**Background**

A specialist kit brand sells to experienced aerobatic pilots and needs an electric, flybarless, collective-pitch model helicopter of the 550 class. The pilot builds it from a kit, crashes it now and then, and repairs it with hand tools.

**Goals**

- Fly upright and inverted, with at least ±12° of collective pitch and a further ±8° of cyclic at the same time.
- Run on 22.2 V and 2,000 W, with the main rotor at 2,300 rpm. The mast must give 8 N m for the few seconds of full collective, with 290 N of thrust.
- Hold its heading at that torque.
- Glide down on the turning rotor after the motor stops, with the tail still under control.
- Stop the motor on command and on loss of signal.
- Survive a level drop of 100 mm onto its landing gear without a permanent bend.
- Let the pilot change blades and landing gear at the field without opening the frame.

**Constraints**

- Main blades: 550 mm from bolt to tip, 52 mm wide, 120 g, root 12 mm thick, 4 mm bolt, 2,800 rpm at most. Tail blades: root 5 mm thick, 3 mm bolt.
- Battery pack: 138 × 44 × 44 mm, 720 g.
- Mass with pack, without canopy: 3.7 kg at most. It must balance within 5 mm of the rotor axis.
- With the main blades off, it must fit a case of 1,200 × 230 × 360 mm.
- The canopy is designed separately and needs four mounting points.
- Use is outdoors in dry weather, over grass and dust.
- Volume is 300 kits a year. This is a premium product: precision and easy repair count for more than the lowest cost.

## Design

**What the flying asks for**

1. **Loads.** I expect 3.1 kg, so 290 N is 290/(3.1 × 9.81) = 9.5 times the weight. A blade whose mass centre lies about 330 mm out pulls 0.12 × 241² × 0.33 = 2.3 kN. With the tail shaft 728 mm behind the mast, 8 N m needs 8/0.728 = 11 N of tail thrust.

**From 21,000 rpm down to 2,300**

2. **Two stages.** A motor of 1,120 rpm/V reaches 24,900 rpm unloaded at 22.2 V. A ratio of 9.23:1 puts 2,300 rpm at 85% of that.
   - A single stage of 13:120 teeth in module 0.7 loses. At the mast's peak of 9.0 N m, a 12 mm wide gear sees 9.0/0.042 = 214 N and 214/(12 × 0.7 × 0.44) = 58 MPa at the tooth root, close to acetal's strength.
   - I use a 24:48 belt, then 13:60 teeth in module 1.25. The root stress is 239/(12 × 1.25 × 0.42) = 38 MPa.
   - The intermediate shaft turns at 10,600 rpm, which drives the tail one to one.
3. **Torque.** The mast gets 30/π/1,120 × 9.23 × 0.95 = 0.075 N m per motor amp. That is 6.7 N m at the rated 90 A and 9.0 N m at the controller's 120 A. So 8 N m takes 107 A, and the motor is chosen to bear 120 A for 10 s.
4. **Freewheel in the large pulley.** There it carries 2 × 1.02 = 2.05 N m against its rated 3.15; at the mast it would carry 9. The rotor also keeps driving the intermediate shaft, and so the tail, when the motor stops.

**Carrying 290 N without relying on friction**

5. **Mast.** It is 10 mm alloy steel, cross-bolted to head and gear hub. Each M3 shear plane carries 9.0/0.010 = 900 N, or 180 MPa. Lift passes from the gear hub through a 41 mm collar to the top bearing, which sits under a shoulder. Downward load goes from the hub to the lower bearing.
6. **Frame.** Two 2 mm aluminium plates stand 50 mm apart on milled blocks, seven cross bars and two spacers. A moulded frame needs tools that 300 kits can't repay. Carbon laminate would save about 0.1 kg on the pair, but aluminium bends in a crash where laminate splits, and the mass limit allows it. The 77.5 mm gear stands out through closed windows.

**A head that turns under 2.3 kN**

7. **Grips.** Each 7075 grip turns on two radial bearings, and a thrust bearing takes the blade's pull. The M5 end screw carries 2,300/14.2 = 162 MPa from the blade.
8. **Hard dampers.** The pitch links also drag the swashplate's inner ring round, which saves separate driver arms. They swing one way only, so the spindle must hardly teeter. O-rings centre it and acetal bushes stop it at 0.05 mm of play.
9. **Cyclic servos.** At 20° of pitch a blade's own mass twists it back with 0.12 × 0.052²/12 × 241² × sin 20° × cos 20° = 0.50 N m. The 19 mm arm then has 19 × cos 20° = 17.9 mm of lever, so its link carries 28 N. The other blade stands at 4° and adds 6 N. The most heavily loaded servo takes 34/3 + 2 × 22 × 19/(3 × 35) = 19.3 N, so it needs 19.3 × 0.017 = 0.33 N m of its rated 1.0, before air loads.

**Tail drive and yaw control**

10. **Belt through the boom.** A shaft drive needs two pairs of bevel gears. A belt needs two stock pulleys, two idlers and a quarter twist, and clears the bore by 1.2 mm.
11. **Boom.** A 22 × 0.8 mm tube, held only at its root, would bend 11 × 655³/(3 × 69,000 × 2,998) = 5 mm under tail thrust. Two carbon struts brace it 275 mm ahead of the tail shaft.
12. **Tail pitch.** A pushrod, bellcrank and slider turn the grips. At full pitch the blades push back with an estimated 40 N, which takes 40 × 0.010 = 0.40 N m of the tail servo's rated 0.5. This is the tightest of the four servos.

**Landing, balance and wiring**

13. **Spring bows.** The drop brings 3.1 × 9.81 × 0.1 = 3.0 J. Four legs of 16 × 2.5 mm spring steel store an estimated 4 J. The same strip in 6061 would store about a fifth of that.
14. **Pack.** It hangs 100 mm ahead of the mast to balance the tail. At full thrust it pulls down with 0.72 × 290/3.1 = 67 N; three rubber straps press it up with an estimated 170 N, between two stops.
15. **Electronics.** The controller sits on the nose near the motor, and the gyro unit with its receiver on a rear shelf. Throttle, supply and speed leads run outside the left plate, clear of the belts. Throttle and speed leads return through a grommet, the supply lead through the window beside the gyro unit.

**How the pieces are made at 300 a year**

- Side plates, laminate shelves, fin and swash guide: routed from sheet. The side plates' inside corners are 1.6 mm or more, so a 3 mm cutter gets round.
- Blocks, clamps, tail housing and grips: milled or turned from aluminium bar.
- Mast, spindle and tail shaft: turned and ground.
- Pinion and main gear: hobbed.
- Bows: laser-cut strip, then bent.
- Boom: sawn tube, slotted and painted. Skids: bent tube.
- Rod guides: printed in PA12.
- Bought: blades, motor, controller, gyro unit, servos, pack, bearings, belts, flanged pulleys, carbon tube and rod, screws.

**Building it, and getting back in**

1. Press the bearings into their blocks; bond the intermediate shaft's upper one, which holds the shaft in inverted flight.
2. Build shaft, gear, mast and top block as one unit. Screw it to the right plate with three servos, motor, bars and clamps.
3. Fit boom and tail housing. Thread the tail belt over the intermediate shaft's free lower end.
4. Add drive pulley, motor belt and lower block. Slide motor and boom to tension the belts.
5. Fit battery plate, shelves, gyro unit and tail controls, then the swashplate.
6. Close with the left plate; add struts, landing gear and head.
7. Fit controller, pack and blades.

Changing the main gear means taking a side plate off. I accept that for closed, stiff windows.

**Checked against the brief**

- Pitch range: met. 12° plus 8° moves a swashplate ball 8.7 mm; a horn at 45° gives 12 mm.
- 22.2 V and 2,000 W: met as a rating, 90 A × 22.2 V. The seconds at 8 N m draw up to 107 × 22.2 = 2,375 W.
- 8 N m: met as a rating for motor and controller, not yet for the motor belt. It takes 107 A, which the controller's 120 A allows. The motor's continuous 90 A would give only 6.7 N m, so it is one that also bears 120 A for 10 s, or 120 × 0.075 = 9.0 N m. The 12 AWG leads bear the 107 A too, though only for seconds: a metre makes 107² × 0.0052 = 60 W in 30 g of copper, which warms by 60/(30 × 0.385) = 5 K a second. The belt pulls 0.91/0.0115 = 79 N at 21,200 rpm, which its maker must confirm.
- 2,300 rpm: met at 22.2 V; holding it under full load is to be tested. A charged pack could reach 1,120 × 25.2/9.23 = 3,060 rpm unloaded, above the blades' limit, so it must always fly governed. Each controller is set before packing to refuse to run ungoverned and to cap the motor at 25,000 rpm, below the blades' 2,800 × 9.23 = 25,800 rpm. No kit ships without both.
- 290 N: missed as a thrust to hold. In still air the rotor's 1.21 m² needs at least 290 × √(290/(2 × 1.2 × 1.21)) = 2,900 W, and 8 N m gives 8 × 241 = 1,930 W. A short pull-out at speed is to be tested: it needs a mean lift coefficient near 1.0, close to stall. Question to the buyer: is that enough, or may the power rise? Holding 290 N takes over 2,900/241 = 12 N m, above the controller's 9.0, so it would need a stronger motor, controller and main drive, which the model doesn't have.
- Heading: to be tested. 11 N needs a tail lift coefficient of about 0.5.
- Gliding with tail control: the tail stays driven, since the freewheel sits ahead of its belt; the glide itself is to be tested.
- Motor stop: not shown yet. The receiver's failsafe must be set to motor off, then hold switch and signal loss tried without blades. Unplugging the pack is the only hard isolation.
- 100 mm drop: to be tested. A landing on one skid can bend a bow.
- Field changes: met. Blades come off with their bolts, bows with screws from below.
- Repair with hand tools: open. Screws and clamps need only keys and spanners; changing the pressed and bonded bearings by hand must be tried.
- Blade and pack fits: met. The grips' slots are 12.1 and 5.1 mm wide, their bolt holes 4.1 and 3.1 mm. The pack has 139 mm between its stops, 50 mm between the plates and 44.5 mm of height to slide in; how far packs swell is to be worked out against that last 0.5 mm.
- Mass: 3.1 kg estimated, to be weighed. The metal plates and bows may bring it to about 3.3 kg.
- Balance: to be tested, with the motor as bought. If it misses, the pack stops must move, as they leave the pack only 1 mm.
- Case: met, about 1,065 × 198 × 321 mm.
- Canopy: met, four posts.
- Grass and dust: to be tested. Most radial bearings are shielded, but thrust bearings, gear and belts are open. Those of mast, intermediate shaft, idlers and tail shaft have no shields yet and must be ordered as ZZ.
- Pushrod: with two guides its longest free span, 279 mm, would buckle at about 60 N. That carries the 40 N of flight, but not the servo's stall push, 0.8/0.010 = 80 N at full throw. So a third guide stands halfway along it; the longest span left, 205 mm, buckles at 60 × (279/205)² = 111 N.
- Cost: not costed.

design.py (build123d, millimetres) builds the pieces and their assembly, and ends with product, the parts list, where each made piece names the folder of its shop programs. Its other words: bodies: what moves as one, the first standing still; joins: how the copies of a body hold; joints: a tree, each at 0 in the pose drawn; stops: copies that meet at the end of a range; loops: pins that close a linkage; couples: gears, screws, belts and cables; cables: drawn only; order: each copy with the way it comes from, and how far; show: about six seconds of the product at work; along: threaded on before the wire is fixed; in_place: wound, tied or threaded where it sits; yearly: how many are made in a year; spec: the ratings, loads, sizes and flows of such a product; drives: what moves each axis; balances: it walks, flies, swims or balances. Part 1 of 3:

FILE: design.py
"""An electric flybarless model helicopter, without its canopy. x forward, y left, z up, the mast at x = y = 0."""

import math

from build123d import *


X, Y, Z = Vector(1, 0, 0), Vector(0, 1, 0), Vector(0, 0, 1)
BASE = (Align.CENTER, Align.CENTER, Align.MIN)
SIDES = (-1, 1)  # right, left
PITCH = {2: 0.4, 2.5: 0.45, 3: 0.5, 4: 0.7, 5: 0.8}
CLEAR = {2: 2.1, 2.5: 2.7, 3: 3.2, 4: 4.3}
lead = 0.3  # lead-in of bores and shaft ends
slip = 0.02  # a shaft's clearance in a bore that it is pushed into
press = 0.01  # a bearing's interference in a seat where a shoulder or a flange takes its load, K7
bond = 0.03  # the play of a seat that retaining compound holds
run = 0.05  # a shaft's clearance in a bore that it runs in
key_play = 0.06  # a milled key's clearance in a milled keyway
slit = 2

# Bearings: bore, outside, width
mast_bearing, shaft_bearing, idler_bearing, pulley_bearing, freewheel = (10, 19, 5), (8, 16, 5), (3, 10, 4), (8, 12, 3.5), (8, 12, 12)
grip_bearing, grip_thrust, swash_bearing, swash_pivot = (8, 14, 4), (8, 14, 4), (25, 32, 4), (10, 19, 6)
tail_bearing, tail_grip_bearing, tail_thrust, slider_bearing, crank_bearing = (5, 11, 5), (5, 10, 4), (5, 10, 4), (7, 11, 3), (3, 7, 3)
crank_flange = (8.1, 0.8)  # F683: diameter, width
shim_t = 0.5

# Frame: places are (x, z)
half, plate_t = 25, 2
face = half + plate_t
frame_bottom, frame_top = 58, 241
plate_corners = [(-44, frame_bottom, 3), (183, frame_bottom, 30), (207, 81, 26), (207, 108, 26), (150, 142, 150), (100, 163, 60), (61, 171, 26), (50, 214, 60),
                 (50, frame_top, 2), (-33, frame_top, 4), (-77, 175, 6), (-77, 138, 8), (-47, 100, 70)]
bay_pitch, window_w, window_z = 49, 32, (78, 120)
window_xs = [41 + bay_pitch * k for k in range(3)]
peg_xs = [x + bay_pitch / 2 for x in window_xs]
notch_w, notch_top = 11, 73
nose_window = [(171, window_z[0], 2), (199, window_z[0], 17), (199, 105, 16), (171, 122, 2)]
gear_window, pulley_window, gyro_window = (-32, 171, 37, 185), (28, 137.5, 64, 151), (-26, 80, 8, 101)
lead_holes, lead_hole_d = [(-43, 190), (-43, 118)], 9  # a servo plug passes
bar, bar_holes, frame_thread = 8, (-9, 0, 9), 7.5
peg_z, peg_h = 124, 4.5
bow_xs, bow_bar_z = (-33, 86), frame_bottom + bar / 2
gyro_bar_xs, gyro_bar_z = (-25, 6), 72
bars = [*((x, bow_bar_z) for x in bow_xs), *((x, gyro_bar_z) for x in gyro_bar_xs), *((x, peg_z) for x in peg_xs[1:]), (45, 236)]
spacers, spacer_d = [(35, bow_bar_z), (153, bow_bar_z)], 6
posts, post_l = [(-71, 173), (97, 141)], 19
top_t, top_screws = 7, (-6, 18)
top_z = frame_top - top_t
block_t, middle_z, middle_screws = 8, 159, (12, 34)
lower_z, lower_screws = peg_z - block_t / 2, (34, peg_xs[0])
mount_t, mount_z, mount_screws, mount_slot = 7, 151, (68, 103), 4
tray_screw_x = 63  # battery plate
esc_shelf_x, gyro_shelf_x, tape_t = (108, 192), (-32, 14), 2

# Landing gear
bow_w, bow_t, bow_flat, bow_r, bow_angle, bow_hole_d = 16, 2.5, 16, 68, 53, 3.4
bow_cheek_t = 3
skid_d, skid_wall, skid_rear, skid_straight, skid_r, skid_angle, skid_nose = 7, 1, -79, 204, 50, 38, 14
sleeve_d, sleeve_l, sleeve_xs = 13, 17, (-14, 68)
skid_z = sleeve_d / 2
skid_clamp_w, skid_clamp_d, skid_tabs, skid_slit = 10, 11, 6, 0.6
skid_screw_up, bow_tip_up = 15, 7  # up the leg from the skid's middle
skid_offset = (skid_tabs + bow_t) / 2  # the clamp lies on the outside of the leg
bow_mid_r = bow_r - bow_t / 2
leg_way = Vector(0, math.cos(math.radians(bow_angle)), -math.sin(math.radians(bow_angle)))
leg_top = Vector(0, bow_flat - bow_mid_r * leg_way.Z, frame_bottom - bow_r + bow_mid_r * leg_way.Y)
leg_to_skid = (skid_z - leg_top.Z - skid_offset * leg_way.Y) / leg_way.Z
skid_y = leg_top.Y + leg_to_skid * leg_way.Y - skid_offset * leg_way.Z
bow_leg = leg_to_skid - bow_tip_up

# Main drive, 48:24 by belt, then 60:13 by spur gears: 9.23 to 1
module, gear_teeth, pinion_teeth, pinion_shift, backlash = 1.25, 60, 13, 0.3, 0.1
shaft_x = module * ((gear_teeth + pinion_teeth) / 2 + pinion_shift)
motor_x = shaft_x + 41.9
belt_pitch, belt_t, groove_depth, groove_r, groove_lip, flange_t, flange_rise = 3, 1.2, 1.28, 0.91, 0.3, 0.8, 1.8  # HTD 3M
motor_teeth, drive_teeth, front_teeth, tail_teeth = 24, 48, 16, 16
motor_belt_w, motor_belt_z, tail_belt_w, belt_play = 15, 137.5, 6, 0.5
motor_pulley_hub, front_pulley_hub, tail_pulley_hub = (15, 5, 4), (14, 3.8, 3), (12, 3.8, 3)  # diameter, length, set screw
drive_sink, drive_hub_d, drive_holes = 2, 15, (6, 14, 8)  # holes: count, radius of their circle, diameter
shaft_z = lower_z + block_t - drive_sink - shaft_bearing[2]
drive_z, drive_h = shaft_z + shaft_bearing[2] + shim_t, freewheel[2] + 2 * pulley_bearing[2]
gear_z, gear_w, gear_web, gear_screws, gear_holes = 172, 12, 5.5, (5, 13.5), (10, 25, 10)
hub_z, hub_d, hub_flange_d, hub_top, hub_bolt_z, bolt_flat = middle_z + block_t, 18, 35, 193, 188.5, 7.5
pinion_z, pinion_w = 170.5, 15
idler_x, idler_gap, ring_d, ring_h = 23, 6.3, 5, 3
idler_y = idler_gap + belt_t + idler_bearing[1] / 2
motor_d, motor_h, motor_shaft_d, motor_bolt_r = 48, 50, 6, 15
motor_z = mount_z + mount_t

# Rotor head: sizes along a grip are measured from the mast
mast_d, mast_z, head_z = 10, 160, 306
head_block, head_stem, head_bolt, head_bore_end = (26, 20, 20), 29, 16.5, 10
head_hole_d, head_hole_z = 2.5, 4
collar_d, collar_bore = 12.6, 10.1
button_d, button_h = 30, 5
damper_d, damper_z, damper_play, o_ring, gland_w = 13, (7.5, 14), 0.05, (8, 3), 3  # hard dampers: the bushes stop the spindle's teeter within the play of the links that drive the swashplate, and the shims press them onto the O-rings, which centre it
grip_d, grip_z, grip_neck, grip_web_end, grip_slot_z, grip_flat = 20, (15, 79), (17, 20), 38, 52, 9.3  # neck: diameter, end
grip_relief, web_recess = 0.2, 0.5
grip_screw_z, grip_screw_l, sunk_head = 30, 5, 1.55
spindle_d, spindle_thread, spindle_half = 8, 11, grip_web_end + grip_bearing[2] + shim_t + grip_thrust[2]
blade_bolt_r = 71
pitch_arm, arm_z, arm_boss_end, arm_screw_zs, arm_w, arm_floor, arm_top = 19, (21, 38.5), 26, (29.5, 35.5), 7, 8.6, 12.7
link_post_d, link_journal_d, link_eye_d, link_head_w, link_head_l = 6.5, 4.5, 8.4, 6, 14
blade_l, blade_root, blade_root_r, blade_eye, root_play = 550, 12, 12, 4.05, 0.1  # the bolt draws a grip's cheeks in by the play
blade_leads = (7.5, 1.5)
# Blade rows: place along the span, leading edge, trailing edge, thickness, share of the root's full section
blade_rows = [[(0, -11, 11, 11.6, 1), (16, -11.4, 12, 11.5, 0.95), (32, -12.2, 17, 10.4, 0.7), (48, -13, 25, 9, 0.4), (64, -13.6, 33, 7.8, 0.15), (80, -14, 37, 7.1, 0.03), (96, -14, 38, 7, 0)],
              [(96, -14, 38, 7, 0), (500, -14, 38, 6.4, 0)],
              [(500, -14, 38, 6.4, 0), (512, -13, 38, 6.2, 0), (524, -9, 38, 5.6, 0), (535, -2, 38, 4.7, 0), (544, 9, 38, 3.6, 0), (blade_l, 24, 38, 2, 0)]]
trailing_edge = 0.8

# Swashplate and servos
swash_z, swash_r, swash_angles, swash_horn_w, swash_ring_d, swash_step = 261, 35, (-60, 60, 180), 7, 37, 6.5
ball_d, ball_half, link_l, link_thread = 5, 3, 17, 10.5
guide_x, guide_t, guide_top, guide_slot, guide_screw_y, guide_pin_d, guide_pin_l = -41, 5, 286, (243.5, 281), 7.25, 3.2, 10
roller_d, roller_l, roller_float = 4.6, 4, (-1, 3)
servo_l, servo_w, servo_below, servo_above, servo_flange, servo_offset, servo_holes = 35.5, 15, 21, 7, 2, 10, (43, 8)
horn_z, horn_t, horn_l, tail_horn_l, spline_d = 7.5, 3, 17, 12, 6
servo_ball = horn_z + horn_t + ball_half
servo_z, front_servo_x, rear_servo_x, tail_servo_x = 205.5, 32, -20, -21
strip_w, strip_t = 6, 3
servo_spacer_h = half - servo_ball

# Boom
boom_z, boom_d, boom_wall, boom_front, tail_x = 154, 22, 0.8, -16, -728
boom_slack = 4  # it slides so far forward to take its belt, and 3 back to tension it
clamp_xs, clamp_t, clamp_r, clamp_top, clamp_screws, clamp_lug, clamp_bolt = (-23, -69), 8, 14, 13.7, 7, 7, 15
boom_sleeve_l, boom_sleeve_bore, boom_sleeve_wall = 27, 21.6, 1.3
pushrod_z, pushrod_d, rod_end_l, rod_end_bore, rod_sleeve, guide_xs, rod_guide_t, tie_w, tie_x, tie_drop = 130, 3, 16, 12, (5, 36), (-226, -365.5, -505), 7, 1.8, 1.7, 14.5
collar_x, strut_collar_t, strut_lug, strut_bolt = -453, 7, 5, 16.5
strut_d, strut_wall, strut_eye_t, strut_eye_reach, strut_end_d, strut_socket = 4, 0.75, 2, 4.5, 6, (8, 22)

# Tail: sizes of the housing are measured from the tail shaft, those of a grip along its blade
socket_x, socket_bore_x, socket_d, cheek_r, belt_slot, housing_y = (18, 42), 22, 26, 11.5, 6, (-12, 14)
lug_h, housing_clamp, crank_pivot, fin_screws = 10, (36, -16), (22, -22), [(12, -7), (12, 7), (36, 0)]  # the third screw pins the housing to the boom
lug_end, clamp_reach, slit_x = crank_pivot[1] - 4, 20, 30
boom_l = boom_front - tail_x - socket_bore_x
tail_shaft_d, tail_hub_y, tail_hub_d, tail_angle = 5, -49, 11, -45
tail_grip_d, tail_grip_z, tail_web_end, tail_slot_z, tail_flat, tail_bolt_r, tail_arm, tail_lug_t = 13, (7, 46), 16.5, 31, 6.2, 41, 11, 4
grease_hole_d, grease_hole_z = 3, 14
tail_stub_end, tail_stub_thread = tail_web_end + tail_grip_bearing[2] + shim_t + tail_thrust[2], 6.5
tail_link_l, tail_link_t, link_sleeve_d, link_sleeve_l, yoke_t, yoke_boss, slider_travel = 15, 3, 3.5, 3.2, 5, 2, 7
yoke_half = tail_grip_z[0] - link_sleeve_l
yoke_y = tail_hub_y + tail_link_l
slider_web, slider_drop = 3, 11  # the ball pushes so near the shaft that the bush can't cock
slider_w = 2 * slider_bearing[2] + slider_web
slider_y = yoke_y + yoke_t / 2 + yoke_boss + slider_w / 2
crank_z, crank_t, crank_eye_t = pushrod_z + ball_half, 4.5, 4
crank_h = boom_z - slider_drop + crank_eye_t / 2 - crank_z
crank_float = 0.1  # the bellcrank is shut in between its bearings' flanges
crank_ends = (-crank_flange[1], crank_h + crank_float + crank_flange[1])  # the outer faces of its bearings
crank_post_l = boom_z - lug_h / 2 - crank_z - crank_ends[1]
tail_blade_l, tail_root, tail_root_r = 78, 5, 7
tail_leads = (12, 7)
tail_blade_rows = [[(0, -5.4, 5.4, 4.8, 1), (7, -6.4, 8, 4.7, 0.8), (14, -7.6, 14, 4.3, 0.4), (21, -8, 19, 3.9, 0.1), (28, -8, 20, 3.7, 0)],
                   [(28, -8, 20, 3.7, 0), (72, -8, 20, 3.3, 0)],
                   [(72, -8, 20, 3.3, 0), (75.5, -6.5, 20, 2.9, 0), (tail_blade_l, -2, 19, 1.8, 0)]]
fin_corners = [(-40, 48, 2), (-8, 38, 90), (42, 6, 8), (42, -24, 30), (12, -76, 200), (-34, -130, 20), (-52, -136, 2), (-42, -116, 30), (-26, -60, 150), (-19, 0, 60), (-25, 24, 40)]
fin_windows = [[(-28.5, 39, 1.6), (-12, 16, 3), (13.5, 16, 1.6), (-9, 30, 40)], [(-30, -115, 3), (5, -71, 150), (32, -22, 4), (-12, -22, 4), (-18, -61, 150)]]

# Electrics: length, width, height, and the middle along x
pack_size, pack_x, pad_t = (138, 44, 44), 100, 4  # here the model balances on its mast
pack_z = lower_z - plate_t - pad_t - pack_size[2]
stop_size, stop_screw_y, stop_play = (10, 28, 7.5), 9, 0.5  # the pack slides in under the front stop, and its straps lift it between the two
stop_xs = [pack_x + side * (pack_size[0] / 2 + stop_play + stop_size[0] / 2) for side in SIDES]
esc_size, esc_x = (56, 32, 24), 160
esc_shelf_z = peg_z + bar / 2
esc_z = esc_shelf_z + plate_t + tape_t
gyro_size, gyro_x = (36, 28, 15), -9
gyro_shelf_z = gyro_bar_z + bar / 2
gyro_z = gyro_shelf_z + plate_t + tape_t
servo_plug_size, supply_plug_size, socket_depth = (8, 2.6, 11), (10, 5, 13), 7
gyro_sockets = [(-11, 4 * k, gyro_size[2] - socket_depth) for k in range(-2, 3)]
side_socket = (7, 8)  # along and up the unit: the speed signal's plug on its right, the supply's on its left
seam_w, seam_depth, servo_seams, esc_seam = 0.3, 0.2, (-17, -4), 12
plug_d, plug_l, plug_x, plug_y = 7, 22, 168, 20.5
plug_z = esc_shelf_z + plate_t + plug_d / 2
strap_w, strap_t = 10, 2.5
clip_size, inner_clips, outer_clips = (10, 10, 11), [((8, 203), X), ((-48, 150), Z)], [((82, 133), X), ((16, 133), X)]  # on the left plate


def at(point, way=Z, x=None):
    """A place whose z axis points along way."""
    return Plane(Vector(point), x_dir=x, z_dir=way).location


def outline(corners):
    """A face through corners (x, y); a third number rounds that corner, or chamfers it if it is negative."""
    with BuildSketch() as sketch:
        Polygon(*[c[:2] for c in corners], align=None)
        for x, y, size in (c for c in corners if len(c) > 2):
            corner = sketch.vertices().sort_by_distance((x, y, 0))[0]
            if size > 0:
                fillet(corner, size)
            else:
                chamfer(corner, -size)
    return sketch.sketch


def window(x0, y0, x1, y1, r=2):
    return outline([(x0, y0, r), (x1, y0, r), (x1, y1, r), (x0, y1, r)])


def blend(sketch, d, radius=1.6):
    """Rounds the inside corners in which arms and lugs leave a circle about the origin."""
    fillet([v for v in sketch.vertices() if abs(v.center().length - d / 2) < 0.001 and abs(v.Y) > 0.001], radius)


def turn(profile, mode=Mode.ADD):
    """Revolves corners (radius, z) about z."""
    revolve(Plane.XZ * outline(profile), Axis.Z, mode=mode)


def tube(d, bore, length, edge=lead):
    """The profile of a bush with chamfered outer edges."""
    return [(bore / 2, 0), (d / 2, 0, -edge), (d / 2, length, -edge), (bore / 2, length)]


def hole(point, way, d, depth, mouth=0.0):
    with Locations(at(point, way)):
        Cylinder(d / 2, depth, align=BASE, mode=Mode.SUBTRACT)
        if mouth:
            Cone(d / 2 + mouth, d / 2, mouth, align=BASE, mode=Mode.SUBTRACT)


def tapped(point, way, m, depth):
    """A blind thread, and the tap drill's hole under it."""
    hole(point, way, m, depth)
    hole(point, way, m - PITCH[m], depth + 2 * PITCH[m])


def seat(point, way, bearing, through, sunk=0, fit=-press):
    """A bearing's seat, with a shoulder for its outer ring."""
    hole(point, way, bearing[1] + fit, bearing[2] + sunk, lead)
    hole(point, way, bearing[1] - 2.5, through)


def side_threads(xs, z):
    for x in xs:
        for side in SIDES:
            tapped((x, side * half, z), -side * Y, 3, frame_thread)


def race_d(bearing):
    """The outside of a bearing's inner ring."""
    return round(bearing[0] + 0.32 * (bearing[1] - bearing[0]), 1)


def pulley_r(teeth):
    return round(teeth * belt_pitch / math.pi / 2 - 0.38, 2)


def pulley_outline(teeth):
    """HTD grooves: a round floor that runs out into two rounded lips. One tooth is on +x."""
    rim = pulley_r(teeth)
    floor, lip = rim - groove_depth + groove_r, rim - groove_lip
    spread = math.degrees(math.acos((floor ** 2 + lip ** 2 - (groove_r + groove_lip) ** 2) / (2 * floor * lip)))
    with BuildSketch() as sketch:
        with BuildLine():
            for k in range(teeth):
                angle = 360 / teeth * (k + 0.5)
                middle, ways = X.rotate(Axis.Z, angle), [X.rotate(Axis.Z, angle + side * spread) for side in SIDES]
                flanks = [middle * floor + (way * lip - middle * floor).normalized() * groove_r for way in ways]
                RadiusArc(ways[0] * rim, flanks[0], -groove_lip)
                ThreePointArc(flanks[0], middle * (rim - groove_depth), flanks[1])
                RadiusArc(flanks[1], ways[1] * rim, -groove_lip)
                RadiusArc(ways[1] * rim, ways[0].rotate(Axis.Z, 360 / teeth) * rim, -rim)
        make_face()
    return sketch.sketch


def gear_outline(teeth, shift=0.0):
    """Involute teeth of 20 degrees, one of them on +x."""
    pitch_r, pressure = module * teeth / 2, math.radians(20)
    base_r, root_r, tip_r = pitch_r * math.cos(pressure), pitch_r + (shift - 1.25) * module, pitch_r + (shift + 1) * module
    thickness = module * (math.pi / 2 + 2 * shift * math.tan(pressure)) - backlash
    start_r = max(base_r, root_r)

    def flank(r, tooth, side):
        roll = math.acos(min(base_r / r, 1))
        spread = thickness / 2 / pitch_r + math.tan(pressure) - pressure - math.tan(roll) + roll
        angle = 2 * math.pi * tooth / teeth + side * spread
        return r * math.cos(angle), r * math.sin(angle)

    with BuildSketch() as sketch:
        with BuildLine():
            for k in range(teeth):
                for side in SIDES:
                    ThreePointArc(*[flank(r, k, side) for r in (start_r, pitch_r + shift * module, tip_r)])
                    if root_r < start_r:
                        Line(flank(root_r, k, side), flank(start_r, k, side))
                Line(flank(tip_r, k, -1), flank(tip_r, k, 1))
                Line(flank(root_r, k, 1), flank(root_r, k + 1, -1))
        make_face()
    return sketch.sketch


# ---------------------------------------------------------------- frame

tail_servo_z = pushrod_z - tail_horn_l
servo_places = [at((front_servo_x, servo_flange - half, servo_z), -Y, Z), at((front_servo_x, half - servo_flange, servo_z), Y, Z),
                at((rear_servo_x, -servo_ball, servo_z), Y, Z), at((tail_servo_x, -servo_ball, tail_servo_z), Y, X)]
servo_tabs = [servo_offset + side * servo_holes[0] / 2 for side in SIDES]
servo_screws = [(x, side * servo_holes[1] / 2) for x in servo_tabs for side in SIDES]
frame_screws = [*((x, top_z + top_t / 2) for x in top_screws), *((x, middle_z + block_t / 2) for x in middle_screws),
                *((x, boom_z + side * clamp_screws) for x in clamp_xs for side in SIDES), *bars[2:4], bars[-1], *spacers, (lower_screws[0], peg_z)]
mount_slots = [(x, mount_z + mount_t / 2) for x in mount_screws]


def make_side_plate():
    with BuildPart() as part:
        with BuildSketch():
            add(outline(plate_corners))
            for x in window_xs:
                add(window(x - window_w / 2, window_z[0], x + window_w / 2, window_z[1]), mode=Mode.SUBTRACT)
            for x in peg_xs:
                add(window(x - notch_w / 2, frame_bottom - 5, x + notch_w / 2, notch_top), mode=Mode.SUBTRACT)
            for opening in (outline(nose_window), window(*gear_window), window(*pulley_window), window(*gyro_window)):
                add(opening, mode=Mode.SUBTRACT)
            for x, z, angle in ((front_servo_x, servo_z, 90), (rear_servo_x, servo_z, 90), (tail_servo_x, tail_servo_z, 0)):
                with Locations(Location((x, z), angle) * Pos(servo_offset, 0)):
                    RectangleRounded(servo_l + 0.5, servo_w + 0.5, 1.6, mode=Mode.SUBTRACT)
                    with GridLocations(*servo_holes, 2, 2):
                        Circle(CLEAR[2.5] / 2, mode=Mode.SUBTRACT)
            with Locations(*frame_screws, *bars[:2], *posts, *[(x, peg_z) for x in peg_xs]):
                Circle(CLEAR[3] / 2, mode=Mode.SUBTRACT)
            with Locations(*mount_slots):  # the motor slides in these to tension its belt
                SlotCenterToCenter(mount_slot, CLEAR[3], mode=Mode.SUBTRACT)
            with Locations(*lead_holes):
                Circle(lead_hole_d / 2, mode=Mode.SUBTRACT)
            with Locations(*[(x, boom_z - clamp_bolt) for x in clamp_xs]):  # key holes for the boom clamps
                Circle(2.5, mode=Mode.SUBTRACT)
        extrude(amount=plate_t)
    return part.part


def make_top_block():
    link_slot, link_slot_end, prong, servo_notch = 3.5, -29.5, 11, (-28, -12, -6)
    corners = [(23, -half), (23, half), (-30, half), (guide_x, prong), (guide_x, link_slot), (link_slot_end, link_slot, 3), (link_slot_end, -link_slot, 3), (guide_x, -link_slot),
               (guide_x, -prong), (servo_notch[0], -prong, 2), (servo_notch[0], servo_notch[2], 2.2), (servo_notch[1], servo_notch[2], 3), (servo_notch[1], -half)]
    both_sides = [[(13, 1.2), (20.5, 1.2), (20.5, 16), (7.5, 10.5)], [(-4.5, 22.5), (3.5, 10.5), (17, 22.5)]]
    windows = [*([(x, side * y) for x, y in opening] for opening in both_sides for side in SIDES), [(-27, 22.5), (-27, 14.5), (-9.5, 6), (-9.5, 22.5)], [(-27, -3.5), (-12.5, -3.5), (-12.5, 4.5), (-27, 11.5)]]
    with BuildPart() as part:
        with BuildSketch():
            add(outline(corners))
            for opening in windows:
                add(outline([(x, y, 2.2) for x, y in opening]), mode=Mode.SUBTRACT)
        extrude(amount=top_t)
        seat((0, 0, 0), Z, mast_bearing, top_t)
        side_threads(top_screws, top_t / 2)
        for side in SIDES:
            tapped((guide_x, side * guide_screw_y, top_t / 2), X, 2.5, 7)
    return part.part


def make_middle_block():
    right = [(boom_front + boom_slack, -13.5, 11), (middle_screws[0] - 5, -13.5, 4), (middle_screws[0] - 5, -half), (middle_screws[1] + 5, -half), (middle_screws[1] + 5, -12, 4), (shaft_x + 12, -12, 11)]
    with BuildPart() as part:
        with BuildSketch():
            add(outline(right + [(x, -y, *r) for x, y, *r in reversed(right)]))
            with Locations((idler_x + 1, 0)):
                RectangleRounded(20, 16, 5, mode=Mode.SUBTRACT)
        extrude(amount=block_t)
        seat((0, 0, block_t), -Z, mast_bearing, block_t)
        seat((shaft_x, 0, block_t), -Z, shaft_bearing, block_t, fit=bond)  # bonded: this bearing holds the pinion shaft in inverted flight
        side_threads(middle_screws, block_t / 2)
        for side in SIDES:
            hole((idler_x, side * idler_y, 0), Z, 3, block_t)
    return part.part


def make_lower_block():
    rear, front = (x - shaft_x for x in lower_screws)
    right = [(rear - 5, -half), (rear + 5, -half), (rear + 5, -13, 4), (front - 5, -13, 4), (front - 5, -half), (front + 5, -half)]
    with BuildPart() as part:
        extrude(outline(right + [(x, -y, *r) for x, y, *r in reversed(right)]), block_t)
        seat((0, 0, block_t), -Z, shaft_bearing, block_t, drive_sink)
        side_threads((rear, front), block_t / 2)
        for y in bar_holes[::2]:
            hole((tray_screw_x - shaft_x, y, 0), Z, 3, block_t)
    return part.part


motor_plate_bore = motor_pulley_hub[0] + 2


def make_motor_plate():
    with BuildPart() as part:
        extrude(window(mount_screws[0] - motor_x - 5, -half, mount_screws[1] - motor_x + 6, half), mount_t)
        hole((0, 0, mount_t), -Z, motor_plate_bore, mount_t, lead)
        for place in PolarLocations(motor_bolt_r, 4):
            hole(place.position, Z, 8, 2.5)
            hole(place.position, Z, CLEAR[4], mount_t)
        side_threads([x - motor_x for x in mount_screws], mount_t / 2)
    return part.part


def make_cross_bar():
    with BuildPart() as part:
        Box(bar, 2 * half, bar)
        side_threads([0], 0)
        for y in bar_holes:
            hole((0, y, bar / 2), -Z, 3, bar)
    return part.part


spacer_profile = tube(spacer_d, 0, 2 * half)


def make_spacer():
    with BuildPart() as part:
        turn(spacer_profile)
        tapped((0, 0, 0), Z, 3, frame_thread)
        tapped((0, 0, 2 * half), -Z, 3, frame_thread)
    return part.part


def shelf(span, width, screws, slots=()):
    with BuildPart() as part:
        with BuildSketch():
            add(window(span[0], -width / 2, span[1], width / 2, 4))
            with Locations(*screws):
                Circle(CLEAR[3] / 2, mode=Mode.SUBTRACT)
            for x in slots:
                with Locations((x, 0)):
                    RectangleRounded(26, 24, 6, mode=Mode.SUBTRACT)
        extrude(amount=plate_t)
    return part.part


tray_screws = [(x, y) for x in (tray_screw_x, *peg_xs[1:]) for y in bar_holes[::2]]
stop_screws = [(x, side * stop_screw_y) for x in stop_xs for side in SIDES]
esc_shelf_screws, gyro_shelf_screws = [(x, 0) for x in peg_xs[1:]], [(x, 0) for x in gyro_bar_xs]


def make_battery_plate():
    return shelf((stop_xs[0] - stop_size[0] / 2, stop_xs[1] + stop_size[0] / 2), pack_size[1], tray_screws + stop_screws, window_xs[1:])


def make_pack_stop():
    length, width, height = stop_size
    with BuildPart() as part:
        extrude(window(-length / 2, -width / 2, length / 2, width / 2), height)
        for side in SIDES:
            hole((0, side * stop_screw_y, 0), Z, 3, height)
    return part.part


def make_controller_shelf():
    return shelf(esc_shelf_x, 2 * half - 1, esc_shelf_screws)


def make_gyro_shelf():
    return shelf(gyro_shelf_x, 40, gyro_shelf_screws)


def servo_strip(height, d):
    with BuildPart() as part:
        extrude(window(-strip_w / 2, -servo_w / 2, strip_w / 2, servo_w / 2, 1), height)
        for side in SIDES:
            hole((0, side * servo_holes[1] / 2, 0), Z, d, height)
    return part.part


def make_servo_spacer():
    return servo_strip(servo_spacer_h, CLEAR[2.5])


def make_servo_nut():
    return servo_strip(strip_t, 2.5)


post_profile = [(0, 0), (3, 0, -lead), (3, post_l - 6, -lead), (1.8, post_l - 6), (1.8, post_l - 3), (2.7, post_l - 3), (2.7, post_l, 1.5), (0, post_l)]


def make_canopy_post():
    with BuildPart() as part:
        turn(post_profile)
        tapped((0, 0, 0), Z, 3, frame_thread)
    return part.part


peg_profile = [(CLEAR[3] / 2, 0), (2.5, 0), (2.5, peg_h - 1.2), (3.5, peg_h - 1.2), (3.5, peg_h, -lead), (CLEAR[3] / 2, peg_h)]


def turned(profile):
    with BuildPart() as part:
        turn(profile)
    return part.part


def make_strap_peg():
    return turned(peg_profile)


distance_ring_profile = tube(ring_d, CLEAR[3], ring_h, 0.1)


def make_distance_ring():
    return turned(distance_ring_profile)


def make_swash_guide():
    """Its y is the height over the top block's screws."""
    screw_z = top_z + top_t / 2
    right = [(10.5, -5, 2), (10.5, 5, 4), (6.5, 14, 12), (5, guide_top - screw_z, 2)]
    with BuildPart() as part:
        with BuildSketch():
            add(outline(right + [(-x, y, r) for x, y, r in reversed(right)]))
            with Locations((0, sum(guide_slot) / 2 - screw_z)):
                SlotOverall(guide_slot[1] - guide_slot[0], roller_d + 0.1, rotation=90, mode=Mode.SUBTRACT)
            with GridLocations(2 * guide_screw_y, 1, 2, 1):
                Circle(CLEAR[2.5] / 2, mode=Mode.SUBTRACT)
        extrude(amount=guide_t)
    return part.part


# ---------------------------------------------------------------- landing gear

def leg_place(side, x=0.0):
    """The skid's middle: z along the skid, x up the bow's leg."""
    return at((x, side * skid_y, skid_z), side * X, Vector(0, -side * leg_way.Y, -leg_way.Z))


def make_bow():
    """Its top face is z = 0."""
    with BuildPart() as part:
        with BuildSketch(Plane.YZ):
            with BuildLine():
                tips = []
                for depth in (0, bow_t):
                    Line((-bow_flat, -depth), (bow_flat, -depth))
                    for side in SIDES:
                        arc = JernArc((side * bow_flat, -depth), (side, 0), bow_r - depth, -side * bow_angle)
                        tips.append(Line(arc @ 1, arc @ 1 + (arc % 1) * bow_leg) @ 1)
                Line(tips[0], tips[2])
                Line(tips[1], tips[3])
            make_face()
        extrude(amount=bow_w / 2, both=True)
        for y in bar_holes[::2]:
            hole((0, y, 0), -Z, CLEAR[3], bow_t)
        for side in SIDES:
            place = Plane(Pos(0, 0, -frame_bottom) * leg_place(side) * Pos(skid_screw_up, 0, 0))
            hole(place.origin, place.y_dir, bow_hole_d, 2 * skid_offset)
    return part.part


def make_bow_cheek():
    with BuildPart() as part:
        extrude(window(-bow_w / 2, -bar / 2, bow_w / 2, bar / 2, 1), bow_cheek_t)
        hole((0, 0, 0), Z, CLEAR[3], bow_cheek_t)
    return part.part


def skid_path():
    with BuildLine(Plane.XZ) as path:
        runner = Line((0, 0), (skid_straight, 0))
        bend = JernArc(runner @ 1, (1, 0), skid_r, skid_angle)
        Line(bend @ 1, bend @ 1 + (bend % 1) * skid_nose)
    return path.wire()


def make_skid():
    with BuildPart() as part:
        with BuildSketch(Plane.YZ):
            Circle(skid_d / 2)
            Circle(skid_d / 2 - skid_wall, mode=Mode.SUBTRACT)
        sweep(path=skid_path())
    return part.part


skid_plug_r = skid_d / 2 - skid_wall - 0.1  # room for the drawn tube's bore, and for glue
skid_plug_profile = [(0, -6), (skid_plug_r, -6, -lead), (skid_plug_r, 0), (skid_d / 2, 0), (skid_d / 2, 1.5, 1), (0, 1.5)]


def make_skid_plug():
    return turned(skid_plug_profile)


def make_skid_clamp():
    """Its two tabs lie along x. One screw draws the slit shut, which pinches the skid, and then holds them on the bow, which lies on +y."""
    with BuildPart() as part:
        with BuildSketch() as sketch:
            Circle(skid_clamp_d / 2)
            Rectangle(skid_screw_up, skid_tabs, align=(Align.MIN, Align.CENTER))
            blend(sketch, skid_clamp_d)
        extrude(amount=skid_clamp_w / 2, both=True)
        with Locations(at((skid_screw_up, 0, 0), Y)):
            Cylinder(skid_clamp_w / 2, skid_tabs)
        Cylinder(skid_d / 2, skid_clamp_w, mode=Mode.SUBTRACT)
        Box(2 * skid_screw_up, skid_slit, skid_clamp_w, align=(Align.MIN, Align.CENTER, Align.CENTER), mode=Mode.SUBTRACT)
        hole((skid_screw_up, -skid_tabs / 2, 0), Y, CLEAR[3], skid_tabs)
    return part.part


def make_skid_sleeve():
    bore, rim = skid_d / 2 - 0.15, sleeve_d / 2 - 1.8
    with BuildPart() as part:
        with BuildSketch(Plane.XZ):
            with BuildLine():
                Polyline((rim, sleeve_l / 2), (bore, sleeve_l / 2), (bore, -sleeve_l / 2), (rim, -sleeve_l / 2))
                ThreePointArc((rim, -sleeve_l / 2), (sleeve_d / 2, 0), (rim, sleeve_l / 2))
            make_face()
        revolve(axis=Axis.Z)
    return part.part


# ---------------------------------------------------------------- main drive

mast_l = head_z - head_bore_end - mast_z
mast_profile = tube(mast_d - slip, 0, mast_l, 0.6)
mast_holes = (hub_bolt_z - mast_z, head_z - head_bolt - mast_z)


def make_mast():
    with BuildPart() as part:
        turn(mast_profile)
        for z in mast_holes:
            hole((mast_d / 2, 0, z), -X, 3.1, mast_d)
    return part.part


collar_profile = tube(collar_d, collar_bore, top_z - hub_top, 0.2)


def make_mast_collar():
    """It stands on the cross-bolted gear hub, and carries the rotor's lift to the top bearing's inner ring."""
    return turned(collar_profile)


gear_hub_profile = [(mast_d / 2, 0, -lead), (6.3, 0), (6.3, 0.5), (hub_flange_d / 2, 0.5, -lead), (hub_flange_d / 2, gear_z - hub_z, -lead), (hub_d / 2 - slip, gear_z - hub_z),
                    (hub_d / 2 - slip, hub_top - hub_z, -0.5), (mast_d / 2, hub_top - hub_z, -lead)]
gear_screw_places = [place.position for place in PolarLocations(gear_screws[1], gear_screws[0], 18)]


def bolt_flats(z0, z1):
    """Two flats across x, for the head and the nut of a cross bolt."""
    for side in SIDES:
        with Locations((side * (bolt_flat + 5), 0, z0)):
            Box(10, 30, z1 - z0, align=BASE, mode=Mode.SUBTRACT)


def make_gear_hub():
    with BuildPart() as part:
        turn(gear_hub_profile)
        bolt_flats(gear_z + gear_w - hub_z, hub_top - hub_z)
        hole((bolt_flat, 0, hub_bolt_z - hub_z), -X, 3.1, 2 * bolt_flat)
        for point in gear_screw_places:
            hole(point, Z, 3, gear_z - hub_z)
    return part.part


gear_tip_r, gear_rim_r = module * (gear_teeth / 2 + 1), module * gear_teeth / 2 - 5.5
gear_profile = [(hub_d / 2, 0, -lead), (gear_tip_r, 0), (gear_tip_r, gear_w), (gear_rim_r, gear_w), (gear_rim_r, gear_web), (hub_d / 2, gear_web)]


def make_main_gear():
    with BuildPart() as part:
        extrude(gear_outline(gear_teeth), gear_w)
        hole((0, 0, 0), Z, hub_d, gear_w, lead)
        hole((0, 0, gear_w), -Z, 2 * gear_rim_r, gear_w - gear_web)
        for point in gear_screw_places:
            hole(point, Z, CLEAR[3], gear_web)
        with PolarLocations(gear_holes[1], gear_holes[0]):
            Cylinder(gear_holes[2] / 2, gear_web, align=BASE, mode=Mode.SUBTRACT)
    return part.part


journal_r, journal_l = (freewheel[0] - 0.003) / 2, middle_z + block_t - shaft_z  # h5: the freewheel's rollers run on it
pinion_r, pinion_span = module * (pinion_teeth / 2 + 1 + pinion_shift), (pinion_z - shaft_z, pinion_z + pinion_w - shaft_z)
pinion_profile = [(0, 0), (journal_r, 0, -0.5), (journal_r, journal_l), (5.2, journal_l), (5.2, pinion_span[0], 1), (pinion_r, pinion_span[0]), (pinion_r, pinion_span[1]), (0, pinion_span[1])]
flat_depth, flat_l = 0.5, 4.5


def set_screw_z(belt_w, hub):
    """How far a pulley's set screw stands from the middle of its belt."""
    return belt_w / 2 + belt_play + flange_t + hub[1] / 2


motor_screw_z, front_screw_z, tail_screw_z = set_screw_z(motor_belt_w, motor_pulley_hub), set_screw_z(tail_belt_w, front_pulley_hub), set_screw_z(tail_belt_w, tail_pulley_hub)
pinion_flat_z = boom_z - front_screw_z - shaft_z


def shaft_flat(r, z):
    """The flat on +x that a set screw bears on."""
    with Locations((r - flat_depth + 1, 0, z)):
        Box(2, 2 * r, flat_l, mode=Mode.SUBTRACT)


def make_pinion_shaft():
    with BuildPart() as part:
        turn(pinion_profile[:5] + [(6.5, pinion_span[0]), (6.5, pinion_span[1]), (0, pinion_span[1])])
        extrude(Plane.XY.offset(pinion_span[0]) * gear_outline(pinion_teeth, pinion_shift), pinion_w)
        shaft_flat(journal_r, pinion_flat_z)
    return part.part


drive_rim_z, drive_blank_r = motor_belt_z - motor_belt_w / 2 - belt_play - drive_z, pulley_r(drive_teeth) + 0.2
drive_bore, drive_seat = freewheel[1] - 0.025, pulley_bearing[1] + bond  # R6 for the freewheel's cup in light metal, between two bonded bearings
drive_profile = [(drive_seat / 2, 0, -lead), (drive_hub_d / 2, 0, -lead), (drive_hub_d / 2, drive_rim_z), (drive_blank_r, drive_rim_z), (drive_blank_r, drive_h), (drive_seat / 2, drive_h, -lead),
                 (drive_seat / 2, drive_h - pulley_bearing[2]), (drive_bore / 2, drive_h - pulley_bearing[2]), (drive_bore / 2, pulley_bearing[2]), (drive_seat / 2, pulley_bearing[2])]


def make_drive_pulley():
    """Turned from toothed bar."""
    with BuildPart() as part:
        extrude(pulley_outline(drive_teeth), drive_h)
        turn(drive_profile, Mode.INTERSECT)
        with PolarLocations(drive_holes[1], drive_holes[0]):
            Cylinder(drive_holes[2] / 2, drive_h, align=BASE, mode=Mode.SUBTRACT)
    return part.part


def flanged_pulley(teeth, bore, belt_w, hub, bosses=()):
    """z = 0 is the middle of its belt. The set screw sits beside the belt, in the hub on -z; a boss (diameter, end) meets a bearing's inner ring."""
    track = belt_w / 2 + belt_play
    with BuildPart() as part:
        extrude(pulley_outline(teeth), track, both=True)
        with Locations(*[(0, 0, side * (track + flange_t / 2)) for side in SIDES]):
            Cylinder(pulley_r(teeth) + flange_rise, flange_t)
        with Locations((0, 0, -set_screw_z(belt_w, hub))):
            Cylinder(hub[0] / 2, hub[1])
        for d, end in bosses:
            with Locations((0, 0, end / 2)):
                Cylinder(d / 2, abs(end))
        Cylinder(bore / 2, 4 * belt_w, mode=Mode.SUBTRACT)
        hole((0, 0, -set_screw_z(belt_w, hub)), X, hub[2], hub[0])
    return part.part


def make_motor_pulley():
    return flanged_pulley(motor_teeth, motor_shaft_d, motor_belt_w, motor_pulley_hub)


def make_front_pulley():
    return flanged_pulley(front_teeth, shaft_bearing[0], tail_belt_w, front_pulley_hub, [(9.2, drive_z + drive_h - boom_z), (10.4, middle_z + block_t - shaft_bearing[2] - boom_z)])


def make_tail_pulley():
    return flanged_pulley(tail_teeth, tail_shaft_d, tail_belt_w, tail_pulley_hub, [(6.8, tail_bearing[2] - housing_y[1]), (6.8, belt_slot)])


# ---------------------------------------------------------------- rotor head

head_half = head_block[2] / 2
head_profile = [(mast_d / 2, -head_stem, -lead), (7, -head_stem), (hub_d / 2, -head_bolt - 3), (hub_d / 2, -head_half), (15.5, -head_half), (15.5, head_half), (0, head_half),
                (0, -head_bore_end), (mast_d / 2, -head_bore_end)]
button_stud, button_relief = (4, 5), 1


def head_outline():
    return window(-head_block[0] / 2, -head_block[1] / 2, head_block[0] / 2, head_block[1] / 2, 2.5)


def make_head_hub():
    with BuildPart() as part:
        turn(head_profile)
        extrude(head_outline(), head_stem, both=True, mode=Mode.INTERSECT)
        bolt_flats(-head_stem, -head_half)
        hole((bolt_flat, 0, -head_bolt), -X, 3.1, 2 * bolt_flat)
        hole((head_block[0] / 2, 0, 0), -X, spindle_d + 2, head_block[0])
        for side in SIDES:
            hole((side * head_block[0] / 2, 0, 0), -side * X, damper_d, head_block[0] / 2 - damper_z[0] + gland_w, 0.5)
        hole((0, head_block[1] / 2, head_hole_z), -Y, head_hole_d, head_block[1])
        hole((0, 0, head_half), -Z, button_stud[0], head_half)
    return part.part


button_profile = [(0, -button_stud[1]), (button_stud[0] / 2, -button_stud[1], -0.5), (button_stud[0] / 2, -button_relief), (1.5, -button_relief), (1.5, 0), (9, 0), (9, 1),
                  (button_d / 2, 2.2), (button_d / 2, 3.4, 0.8), (6, button_h, 40), (0, button_h)]  # the rim clears the link heads at full pitch


def make_head_button():
    return turned(button_profile)


spindle_profile = [(0, -spindle_half), ((spindle_d - slip) / 2, -spindle_half, -0.5), ((spindle_d - slip) / 2, spindle_half, -0.5), (0, spindle_half)]


def make_spindle():
    with BuildPart() as part:
        turn(spindle_profile)
        for side in SIDES:
            tapped((0, 0, side * spindle_half), -side * Z, 5, spindle_thread)
    return part.part


damper_profile = tube(damper_d - 2 * damper_play, spindle_d, damper_z[1] - damper_z[0])


def make_damper():
    return turned(damper_profile)


def fork(r, slot, slot_z, bolt_z, end, flat, bolt):
    """Opens a grip's end for the blade: slot, flats for head and nut, round tips and the bolt's hole, along x."""
    with Locations((0, 0, slot_z)):
        Box(slot, 2 * r, end - slot_z, align=BASE, mode=Mode.SUBTRACT)
    for side in SIDES:
        with Locations((side * (flat + 1), 0, bolt_z - 1.5 * bolt)):
            Box(2, 2 * r, end, align=BASE, mode=Mode.SUBTRACT)
    with BuildSketch(Plane.YZ) as tips:
        with Locations((0, end)):
            Rectangle(4 * r, 2 * r)
        with Locations((0, end - r)):
            Circle(r + 0.2, mode=Mode.SUBTRACT)
    extrude(tips.sketch, r, both=True, mode=Mode.SUBTRACT)
    hole((r, 0, bolt_z), -X, bolt + 0.1, 2 * r)


def grip_bore(bearing, span, web_end):
    """The inside of a grip, from its tip to its root: a wider bore in which the thrust bearing lies free, then a seat at each end of a web that touches the outer rings only."""
    seat_r, free_r, recess_r, web_r = (bearing[1] - press) / 2, (bearing[1] + grip_relief) / 2, (bearing[0] + bearing[1]) / 4, (bearing[0] + 1) / 2
    seat_end, web_start = web_end + bearing[2], span[0] + bearing[2]
    return [(free_r, span[1]), (free_r, seat_end + lead), (seat_r, seat_end), (seat_r, web_end), (recess_r, web_end), (recess_r, web_end - web_recess), (web_r, web_end - web_recess),
            (web_r, web_start + web_recess), (recess_r, web_start + web_recess), (recess_r, web_start), (seat_r, web_start), (seat_r, span[0], -lead)]


grip_profile = [(grip_neck[0] / 2, grip_z[0], -lead), (grip_neck[0] / 2, grip_neck[1]), (grip_d / 2, grip_neck[1], -0.5), (grip_d / 2, grip_z[1]), *grip_bore(grip_bearing, grip_z, grip_web_end)]
grip_screw_ways = [place.position for place in PolarLocations(1, 4, 45)]


def make_main_grip():
    """z runs out along the blade, x along the blade bolt, and y is the leading side."""
    with BuildPart() as part:
        turn(grip_profile)
        fork(grip_d / 2, blade_root + root_play, grip_slot_z, blade_bolt_r, grip_z[1], grip_flat, 4)
        with BuildSketch(Plane.XZ.offset(-grip_d / 2)):  # the keyway for the arm
            SlotCenterPoint((0, (grip_z[0] + arm_z[1]) / 2), (0, arm_z[1]), arm_w)
        extrude(amount=grip_d / 2 - arm_floor, mode=Mode.SUBTRACT)
        for z in arm_screw_zs:
            hole((0, arm_floor, z), -Y, 3, arm_floor)
        for way in grip_screw_ways:
            hole(way * grip_d / 2 + Z * grip_screw_z, -way, 2.5, grip_d / 2, sunk_head)
    return part.part


def make_grip_arm():
    width = arm_w - key_play
    with BuildPart() as part:
        with Locations((0, (arm_floor + arm_top) / 2, arm_z[0])):
            Box(width, arm_top - arm_floor, arm_z[1] - arm_z[0], align=BASE)
        with BuildSketch(Plane.XY.offset(arm_z[0])):
            SlotCenterPoint((0, (arm_top + pitch_arm) / 2), (0, pitch_arm), width)
        extrude(amount=arm_boss_end - arm_z[0])
        hole((0, pitch_arm, arm_z[0]), Z, 3, arm_boss_end - arm_z[0])
        for z in arm_screw_zs:
            hole((0, arm_top, z), -Y, CLEAR[3], arm_top)
    return part.part


link_post_profile = [(1.55, -link_head_w / 2), ((link_journal_d - run) / 2, -link_head_w / 2, -0.2), ((link_journal_d - run) / 2, link_head_w / 2), (link_post_d / 2, link_head_w / 2, -lead),
                     (link_post_d / 2, arm_z[0], -lead), (1.55, arm_z[0])]


def make_link_post():
    return turned(link_post_profile)


def make_link_head():
    """The upper end of a pitch link. It swings one way only, and so drags the swashplate's inner ring round."""
    with BuildPart() as part:
        with BuildSketch() as sketch:
            Circle(link_eye_d / 2)
            add(outline([(0, -3.6), (link_head_l, -2.6), (link_head_l, 2.6), (0, 3.6)]))
            blend(sketch, link_eye_d)
            Circle(link_journal_d / 2, mode=Mode.SUBTRACT)
        extrude(amount=link_head_w / 2 - 0.1, both=True)
        tapped((link_head_l, 0, 0), -X, 2.5, 9)
    return part.part


swash_floor = -swash_step - swash_bearing[2]
inner_flat = pitch_arm - ball_half
inner_ring_profile = [(8.75, swash_floor), ((swash_bearing[0] - bond) / 2, swash_floor, -lead), ((swash_bearing[0] - bond) / 2, -swash_step), (13.5, -swash_step), (13.5, -5), (inner_flat + 0.5, -4), (inner_flat + 0.5, 2.5),
                      (12, 4.5), ((swash_pivot[1] + bond) / 2, 4.5, -lead), ((swash_pivot[1] + bond) / 2, -swash_pivot[2] / 2), (8.75, -swash_pivot[2] / 2)]


def make_inner_ring():
    with BuildPart() as part:
        turn(inner_ring_profile)
        Box(50, 2 * inner_flat, 50, mode=Mode.INTERSECT)
        for side in SIDES:
            tapped((0, side * inner_flat, 0), -side * Y, 2, 4.6)
    return part.part


horn_r = (26, swash_r - ball_half)
outer_ring_profile = [(14.75, swash_floor - 1), (19, swash_floor - 1), (horn_r[1], -3), (horn_r[1], 3.5, -0.8), (horn_r[0], 3.5), (horn_r[0], -2.6), (20, -swash_step),
                      ((swash_bearing[1] + bond) / 2, -swash_step, -lead), ((swash_bearing[1] + bond) / 2, swash_floor), (14.75, swash_floor)]
swash_ways = [Vector(math.cos(math.radians(a)), math.sin(math.radians(a)), 0) for a in swash_angles]


def swash_star():
    with BuildSketch() as star:
        Circle(swash_ring_d / 2)
        with PolarLocations(swash_r / 2, len(swash_angles), swash_angles[0]):
            Rectangle(swash_r, swash_horn_w)
        blend(star, swash_ring_d, 4)
    return star.sketch


def make_outer_ring():
    with BuildPart() as part:
        turn(outer_ring_profile)
        extrude(swash_star(), 20, both=True, mode=Mode.INTERSECT)
        for way in swash_ways:
            hole(way * horn_r[1], -way, 2, horn_r[1] - horn_r[0] + 0.5)
    return part.part


roller_z = guide_pin_l - roller_float[1] - roller_l

guide_pin_profile = [(CLEAR[2] / 2, 0), (2, 0, -0.3), (2, roller_z + roller_float[0]), ((guide_pin_d - run) / 2, roller_z + roller_float[0]), ((guide_pin_d - run) / 2, guide_pin_l, -0.1), (CLEAR[2] / 2, guide_pin_l)]
guide_roller_profile = tube(roller_d, guide_pin_d, roller_l, 0.2)


def make_guide_roller():
    return turned(guide_roller_profile)


def make_guide_pin():
    return turned(guide_pin_profile)


def blade_section(x, front, rear, thick, full):
    """A symmetric aerofoil, blended with the root's oval section by the share full."""
    upper = []
    for k in range(1, 11):
        s = (1 - math.cos(math.pi * k / 10)) / 2
        foil = 10 * (0.2969 * math.sqrt(s) - 0.126 * s - 0.3516 * s ** 2 + 0.2843 * s ** 3 - 0.1036 * s ** 4)
        root = (1 - abs(2 * s - 1) ** 2.5) ** 0.5
        upper.append((front + s * (rear - front), ((1 - full) * foil + full * root) * (thick - trailing_edge * s) / 2 + trailing_edge * s / 2))
    points = [(x, y, z) for y, z in reversed(upper)] + [(x, front, 0)] + [(x, y, -z) for y, z in upper]
    with BuildLine() as section:
        Spline(*points)
        Line(points[-1], points[0])
    return Face(section.wire())


def blade(rows, root, root_r, eye):
    """x runs from the bolt to the tip; the leading edge is on -y."""
    with BuildPart() as part:
        with BuildSketch():
            SlotCenterPoint((root_r / 4, 0), (0, 0), 2 * root_r)
        extrude(amount=root / 2, both=True, taper=3)
        for span in rows:
            loft([blade_section(*row) for row in span])
        Cylinder(eye / 2, root, mode=Mode.SUBTRACT)
    return part.part


def make_main_blade():
    return blade(blade_rows, blade_root, blade_root_r, blade_eye)


def make_tail_blade():
    return blade(tail_blade_rows, tail_root, tail_root_r, CLEAR[3])


# ---------------------------------------------------------------- boom

def rod(d, length, wall=0.0):
    with BuildPart() as part:
        Cylinder(d / 2, length, align=BASE)
        if wall:
            Cylinder(d / 2 - wall, length, align=BASE, mode=Mode.SUBTRACT)
    return part.part


boom_slot_end, boom_pin_z = boom_l - (boom_front - clamp_xs[0]) - boom_slack, fin_screws[2][0] - socket_bore_x


def make_boom():
    """A screw in the front clamp runs in its slot, and one in the tail housing stands in its hole: the tail can't turn."""
    with BuildPart() as part:
        add(rod(boom_d, boom_l, boom_wall))
        with BuildSketch(Plane.XZ):
            SlotCenterPoint((0, boom_l), (0, boom_slot_end), CLEAR[3])
        extrude(amount=-boom_d, mode=Mode.SUBTRACT)
        hole((0, 0, boom_pin_z), X, CLEAR[3], boom_d)
    return part.part


def make_boom_sleeve():
    """A length of hose that is stretched over the boom, and slides with a push."""
    return rod(boom_sleeve_bore + 2 * boom_sleeve_wall, boom_sleeve_l, boom_sleeve_wall)


def slit_ring(ring_r, lug, bolt, thick, wings=None):
    """A ring round the boom, slit through a lug underneath."""
    with BuildSketch() as sketch:
        Circle(ring_r)
        add(outline([(-lug, 0), (-lug, -bolt - 3.5, 1), (lug, -bolt - 3.5, 1), (lug, 0)]))
        if wings:
            Rectangle(*wings)
        blend(sketch, 2 * ring_r)
        Rectangle(slit, 2 * bolt, align=(Align.CENTER, Align.MAX), mode=Mode.SUBTRACT)
    extrude(sketch.sketch, thick / 2, both=True)
    hole((0, 0, thick / 2), -Z, boom_d, thick, 0.5)


def make_boom_clamp():
    with BuildPart() as part:
        slit_ring(clamp_r, clamp_lug, clamp_bolt, clamp_t, (2 * half, boom_d))
        split(bisect_by=Plane.XZ.offset(-clamp_top))
        hole((0, clamp_top, 0), -Y, 3, clamp_top)  # the front clamp takes the boom's key screw here
        for side in SIDES:
            hole((side * clamp_lug, -clamp_bolt, 0), -side * X, 3 if side > 0 else CLEAR[3], clamp_lug)
            for y in (-clamp_screws, clamp_screws):
                tapped((side * half, y, 0), -side * X, 3, frame_thread)
    return part.part


def make_strut_collar():
    with BuildPart() as part:
        slit_ring(13.3, strut_lug, strut_bolt, strut_collar_t)
        hole((strut_lug, -strut_bolt, 0), -X, CLEAR[3], 2 * strut_lug)
    return part.part


strut_eyes = [(Vector(collar_x, side * (strut_lug + strut_eye_t / 2), boom_z - strut_bolt), Vector(bow_xs[0], side * (face + bow_cheek_t + ring_h + strut_eye_t / 2), bow_bar_z)) for side in SIDES]
strut_span = strut_eyes[1][1] - strut_eyes[1][0]
strut_l, strut_splay = strut_span.length - 2 * (strut_socket[0] + 1), math.degrees(math.asin(strut_span.Y / strut_span.length))
strut_end_profile = [(0, -3.5), (strut_end_d / 2, -3.5, 1.5), (strut_end_d / 2, strut_socket[1], -lead), (strut_d / 2 + 0.05, strut_socket[1]), (strut_d / 2 + 0.05, strut_socket[0]), (0, strut_socket[0])]


def make_strut():
    return rod(strut_d, strut_l, strut_wall)


def make_strut_end():
    """Its eye is set over by the struts' splay, so that it lies flat on the collar and on the frame."""
    eye = Plane(Rot(0, -strut_splay, 0))
    with BuildPart() as part:
        turn(strut_end_profile)
        for side in SIDES:
            with Locations(eye.location * Pos(side * (strut_eye_t / 2 + 2), 0, 0)):
                Box(4, 10, 2 * strut_eye_reach, mode=Mode.SUBTRACT)
        hole(eye.x_dir * 2, -eye.x_dir, CLEAR[3], 4)
    return part.part


pushrod_ends = (Vector(tail_servo_x, 0, pushrod_z), Vector(tail_x + crank_pivot[0], 0, pushrod_z))
pushrod_inset = link_l + rod_end_l - rod_end_bore + 1
pushrod_l = (pushrod_ends[0] - pushrod_ends[1]).length - 2 * pushrod_inset
rod_end_stud = 7
rod_end_profile = [(0, -rod_end_stud), (1.25, -rod_end_stud, -lead), (1.25, -1), (0.95, -1), (0.95, 0), (2.4, 0, -lead), (2.4, rod_end_l, -lead), (pushrod_d / 2 + 0.05, rod_end_l),
                   (pushrod_d / 2 + 0.05, rod_end_l - rod_end_bore), (0, rod_end_l - rod_end_bore)]
rod_sleeve_profile = tube(rod_sleeve[0], pushrod_d + 0.1, rod_sleeve[1])


def make_pushrod():
    return rod(pushrod_d, pushrod_l)


def make_rod_end():
    return turned(rod_end_profile)


def make_rod_sleeve():
    return turned(rod_sleeve_profile)


rod_guide_half = 5.2


def make_rod_guide():
    """Its origin lies on the boom's axis. The eye leaves room for the arcs of horn and bellcrank."""
    eye = pushrod_z - boom_z - 0.7
    with BuildPart() as part:
        with BuildSketch():
            SlotCenterPoint((0, eye / 2), (0, eye), 2 * rod_guide_half)
            Circle(boom_d / 2, mode=Mode.SUBTRACT)
            with Locations((0, eye)):
                Circle(3.6, mode=Mode.SUBTRACT)
        extrude(amount=rod_guide_t / 2, both=True)
        with Locations(*[(0, -tie_drop - 0.65, side * tie_x) for side in SIDES]):
            Box(3 * rod_guide_half, 1.3, tie_w + 0.2, mode=Mode.SUBTRACT)
    return part.part


# ---------------------------------------------------------------- tail

def socket_section():
    """The boom's socket with the lug on its right and a rib on its left."""
    with BuildSketch() as sketch:
        Circle(socket_d / 2)
        Rectangle(housing_y[1], 14, align=(Align.MIN, Align.CENTER))
        Rectangle(-lug_end, lug_h, align=(Align.MAX, Align.CENTER))
        blend(sketch, socket_d, 2.6)
    return sketch.sketch


def housing_plan():
    """Seen from above: the lug's outline, and the room for the pulley."""
    rear, left, step = -cheek_r - 1, housing_y[1] + 1, slit_x - 3.5
    with BuildSketch() as sketch:
        add(outline([(rear, left), (rear, -clamp_reach), (socket_x[0], -clamp_reach), (socket_x[0], lug_end, 3), (step, lug_end, 3), (step, -clamp_reach, 2.6), (socket_x[1], -clamp_reach, 2), (socket_x[1], left)]))
        add(window(-20, -belt_slot, socket_x[0] - 2, housing_y[1] - tail_bearing[2], 3.5), mode=Mode.SUBTRACT)
    return sketch.sketch


def make_tail_housing():
    right, left = housing_y
    with BuildPart() as part:
        with BuildSketch(Plane.XZ.offset(-left)):
            Circle(cheek_r)
            Rectangle(socket_x[0], 2 * cheek_r, align=(Align.MIN, Align.CENTER))
        extrude(amount=left - right)
        extrude(Plane.YZ.offset(socket_x[0]) * socket_section(), socket_x[1] - socket_x[0])
        extrude(housing_plan(), socket_d, both=True, mode=Mode.INTERSECT)
        hole((socket_x[1], 0, 0), -X, boom_d, socket_x[1] - socket_bore_x, 0.5)
        hole((socket_x[1], 0, 0), -X, boom_d - 2 * boom_wall, socket_x[1] - socket_x[0] + 5)
        with BuildSketch(Plane.XZ):
            SlotCenterPoint((socket_x[1], 0), (slit_x, 0), slit)
        extrude(amount=clamp_reach, mode=Mode.SUBTRACT)
        hole((0, left, 0), -Y, tail_bearing[1] - press, left + belt_slot + tail_bearing[2], lead)
        hole((0, left, 0), -Y, 8, left - right)
        for x, z in fin_screws:
            hole((x, left, z), -Y, 3, left - belt_slot)
        hole((*housing_clamp, lug_h / 2), -Z, CLEAR[3], lug_h / 2)
        hole((*housing_clamp, 0), -Z, 3, lug_h / 2)
        hole((*crank_pivot, lug_h / 2), -Z, 3, lug_h)
    return part.part


def make_fin():
    with BuildPart() as part:
        with BuildSketch():
            add(outline(fin_corners))
            for corners in fin_windows:
                add(outline(corners), mode=Mode.SUBTRACT)
            Circle(4, mode=Mode.SUBTRACT)
            with Locations(*fin_screws):
                Circle(CLEAR[3] / 2, mode=Mode.SUBTRACT)
        extrude(amount=plate_t)
    return part.part


tail_shaft_l, tail_shaft_r = housing_y[1] - tail_hub_y + tail_hub_d / 2, (tail_shaft_d - slip) / 2
tail_shaft_profile = tube(2 * tail_shaft_r, 0, tail_shaft_l, 0.5)
tail_shaft_flats = (housing_y[1] - tail_screw_z, housing_y[1] - tail_hub_y)


def make_tail_shaft():
    with BuildPart() as part:
        turn(tail_shaft_profile)
        for z in tail_shaft_flats:
            shaft_flat(tail_shaft_r, z)
    return part.part


tail_hub_end = [(tail_hub_d / 2, 5, -0.8), (3.2, 5), (3.2, tail_grip_z[0]), ((tail_grip_bearing[0] - slip) / 2, tail_grip_z[0]), ((tail_grip_bearing[0] - slip) / 2, tail_stub_end, -0.2), (0, tail_stub_end)]
tail_hub_profile = [(r, -z, *edge) for r, z, *edge in reversed(tail_hub_end)] + tail_hub_end


def make_tail_hub():
    """z runs along the blades, x along the shaft."""
    with BuildPart() as part:
        turn(tail_hub_profile)
        hole((tail_hub_d / 2, 0, 0), -X, tail_shaft_d, tail_hub_d)
        hole((0, tail_hub_d / 2, 0), -Y, 3, tail_hub_d / 2)
        for side in SIDES:
            tapped((0, 0, side * tail_stub_end), -side * Z, 3, tail_stub_thread)
    return part.part
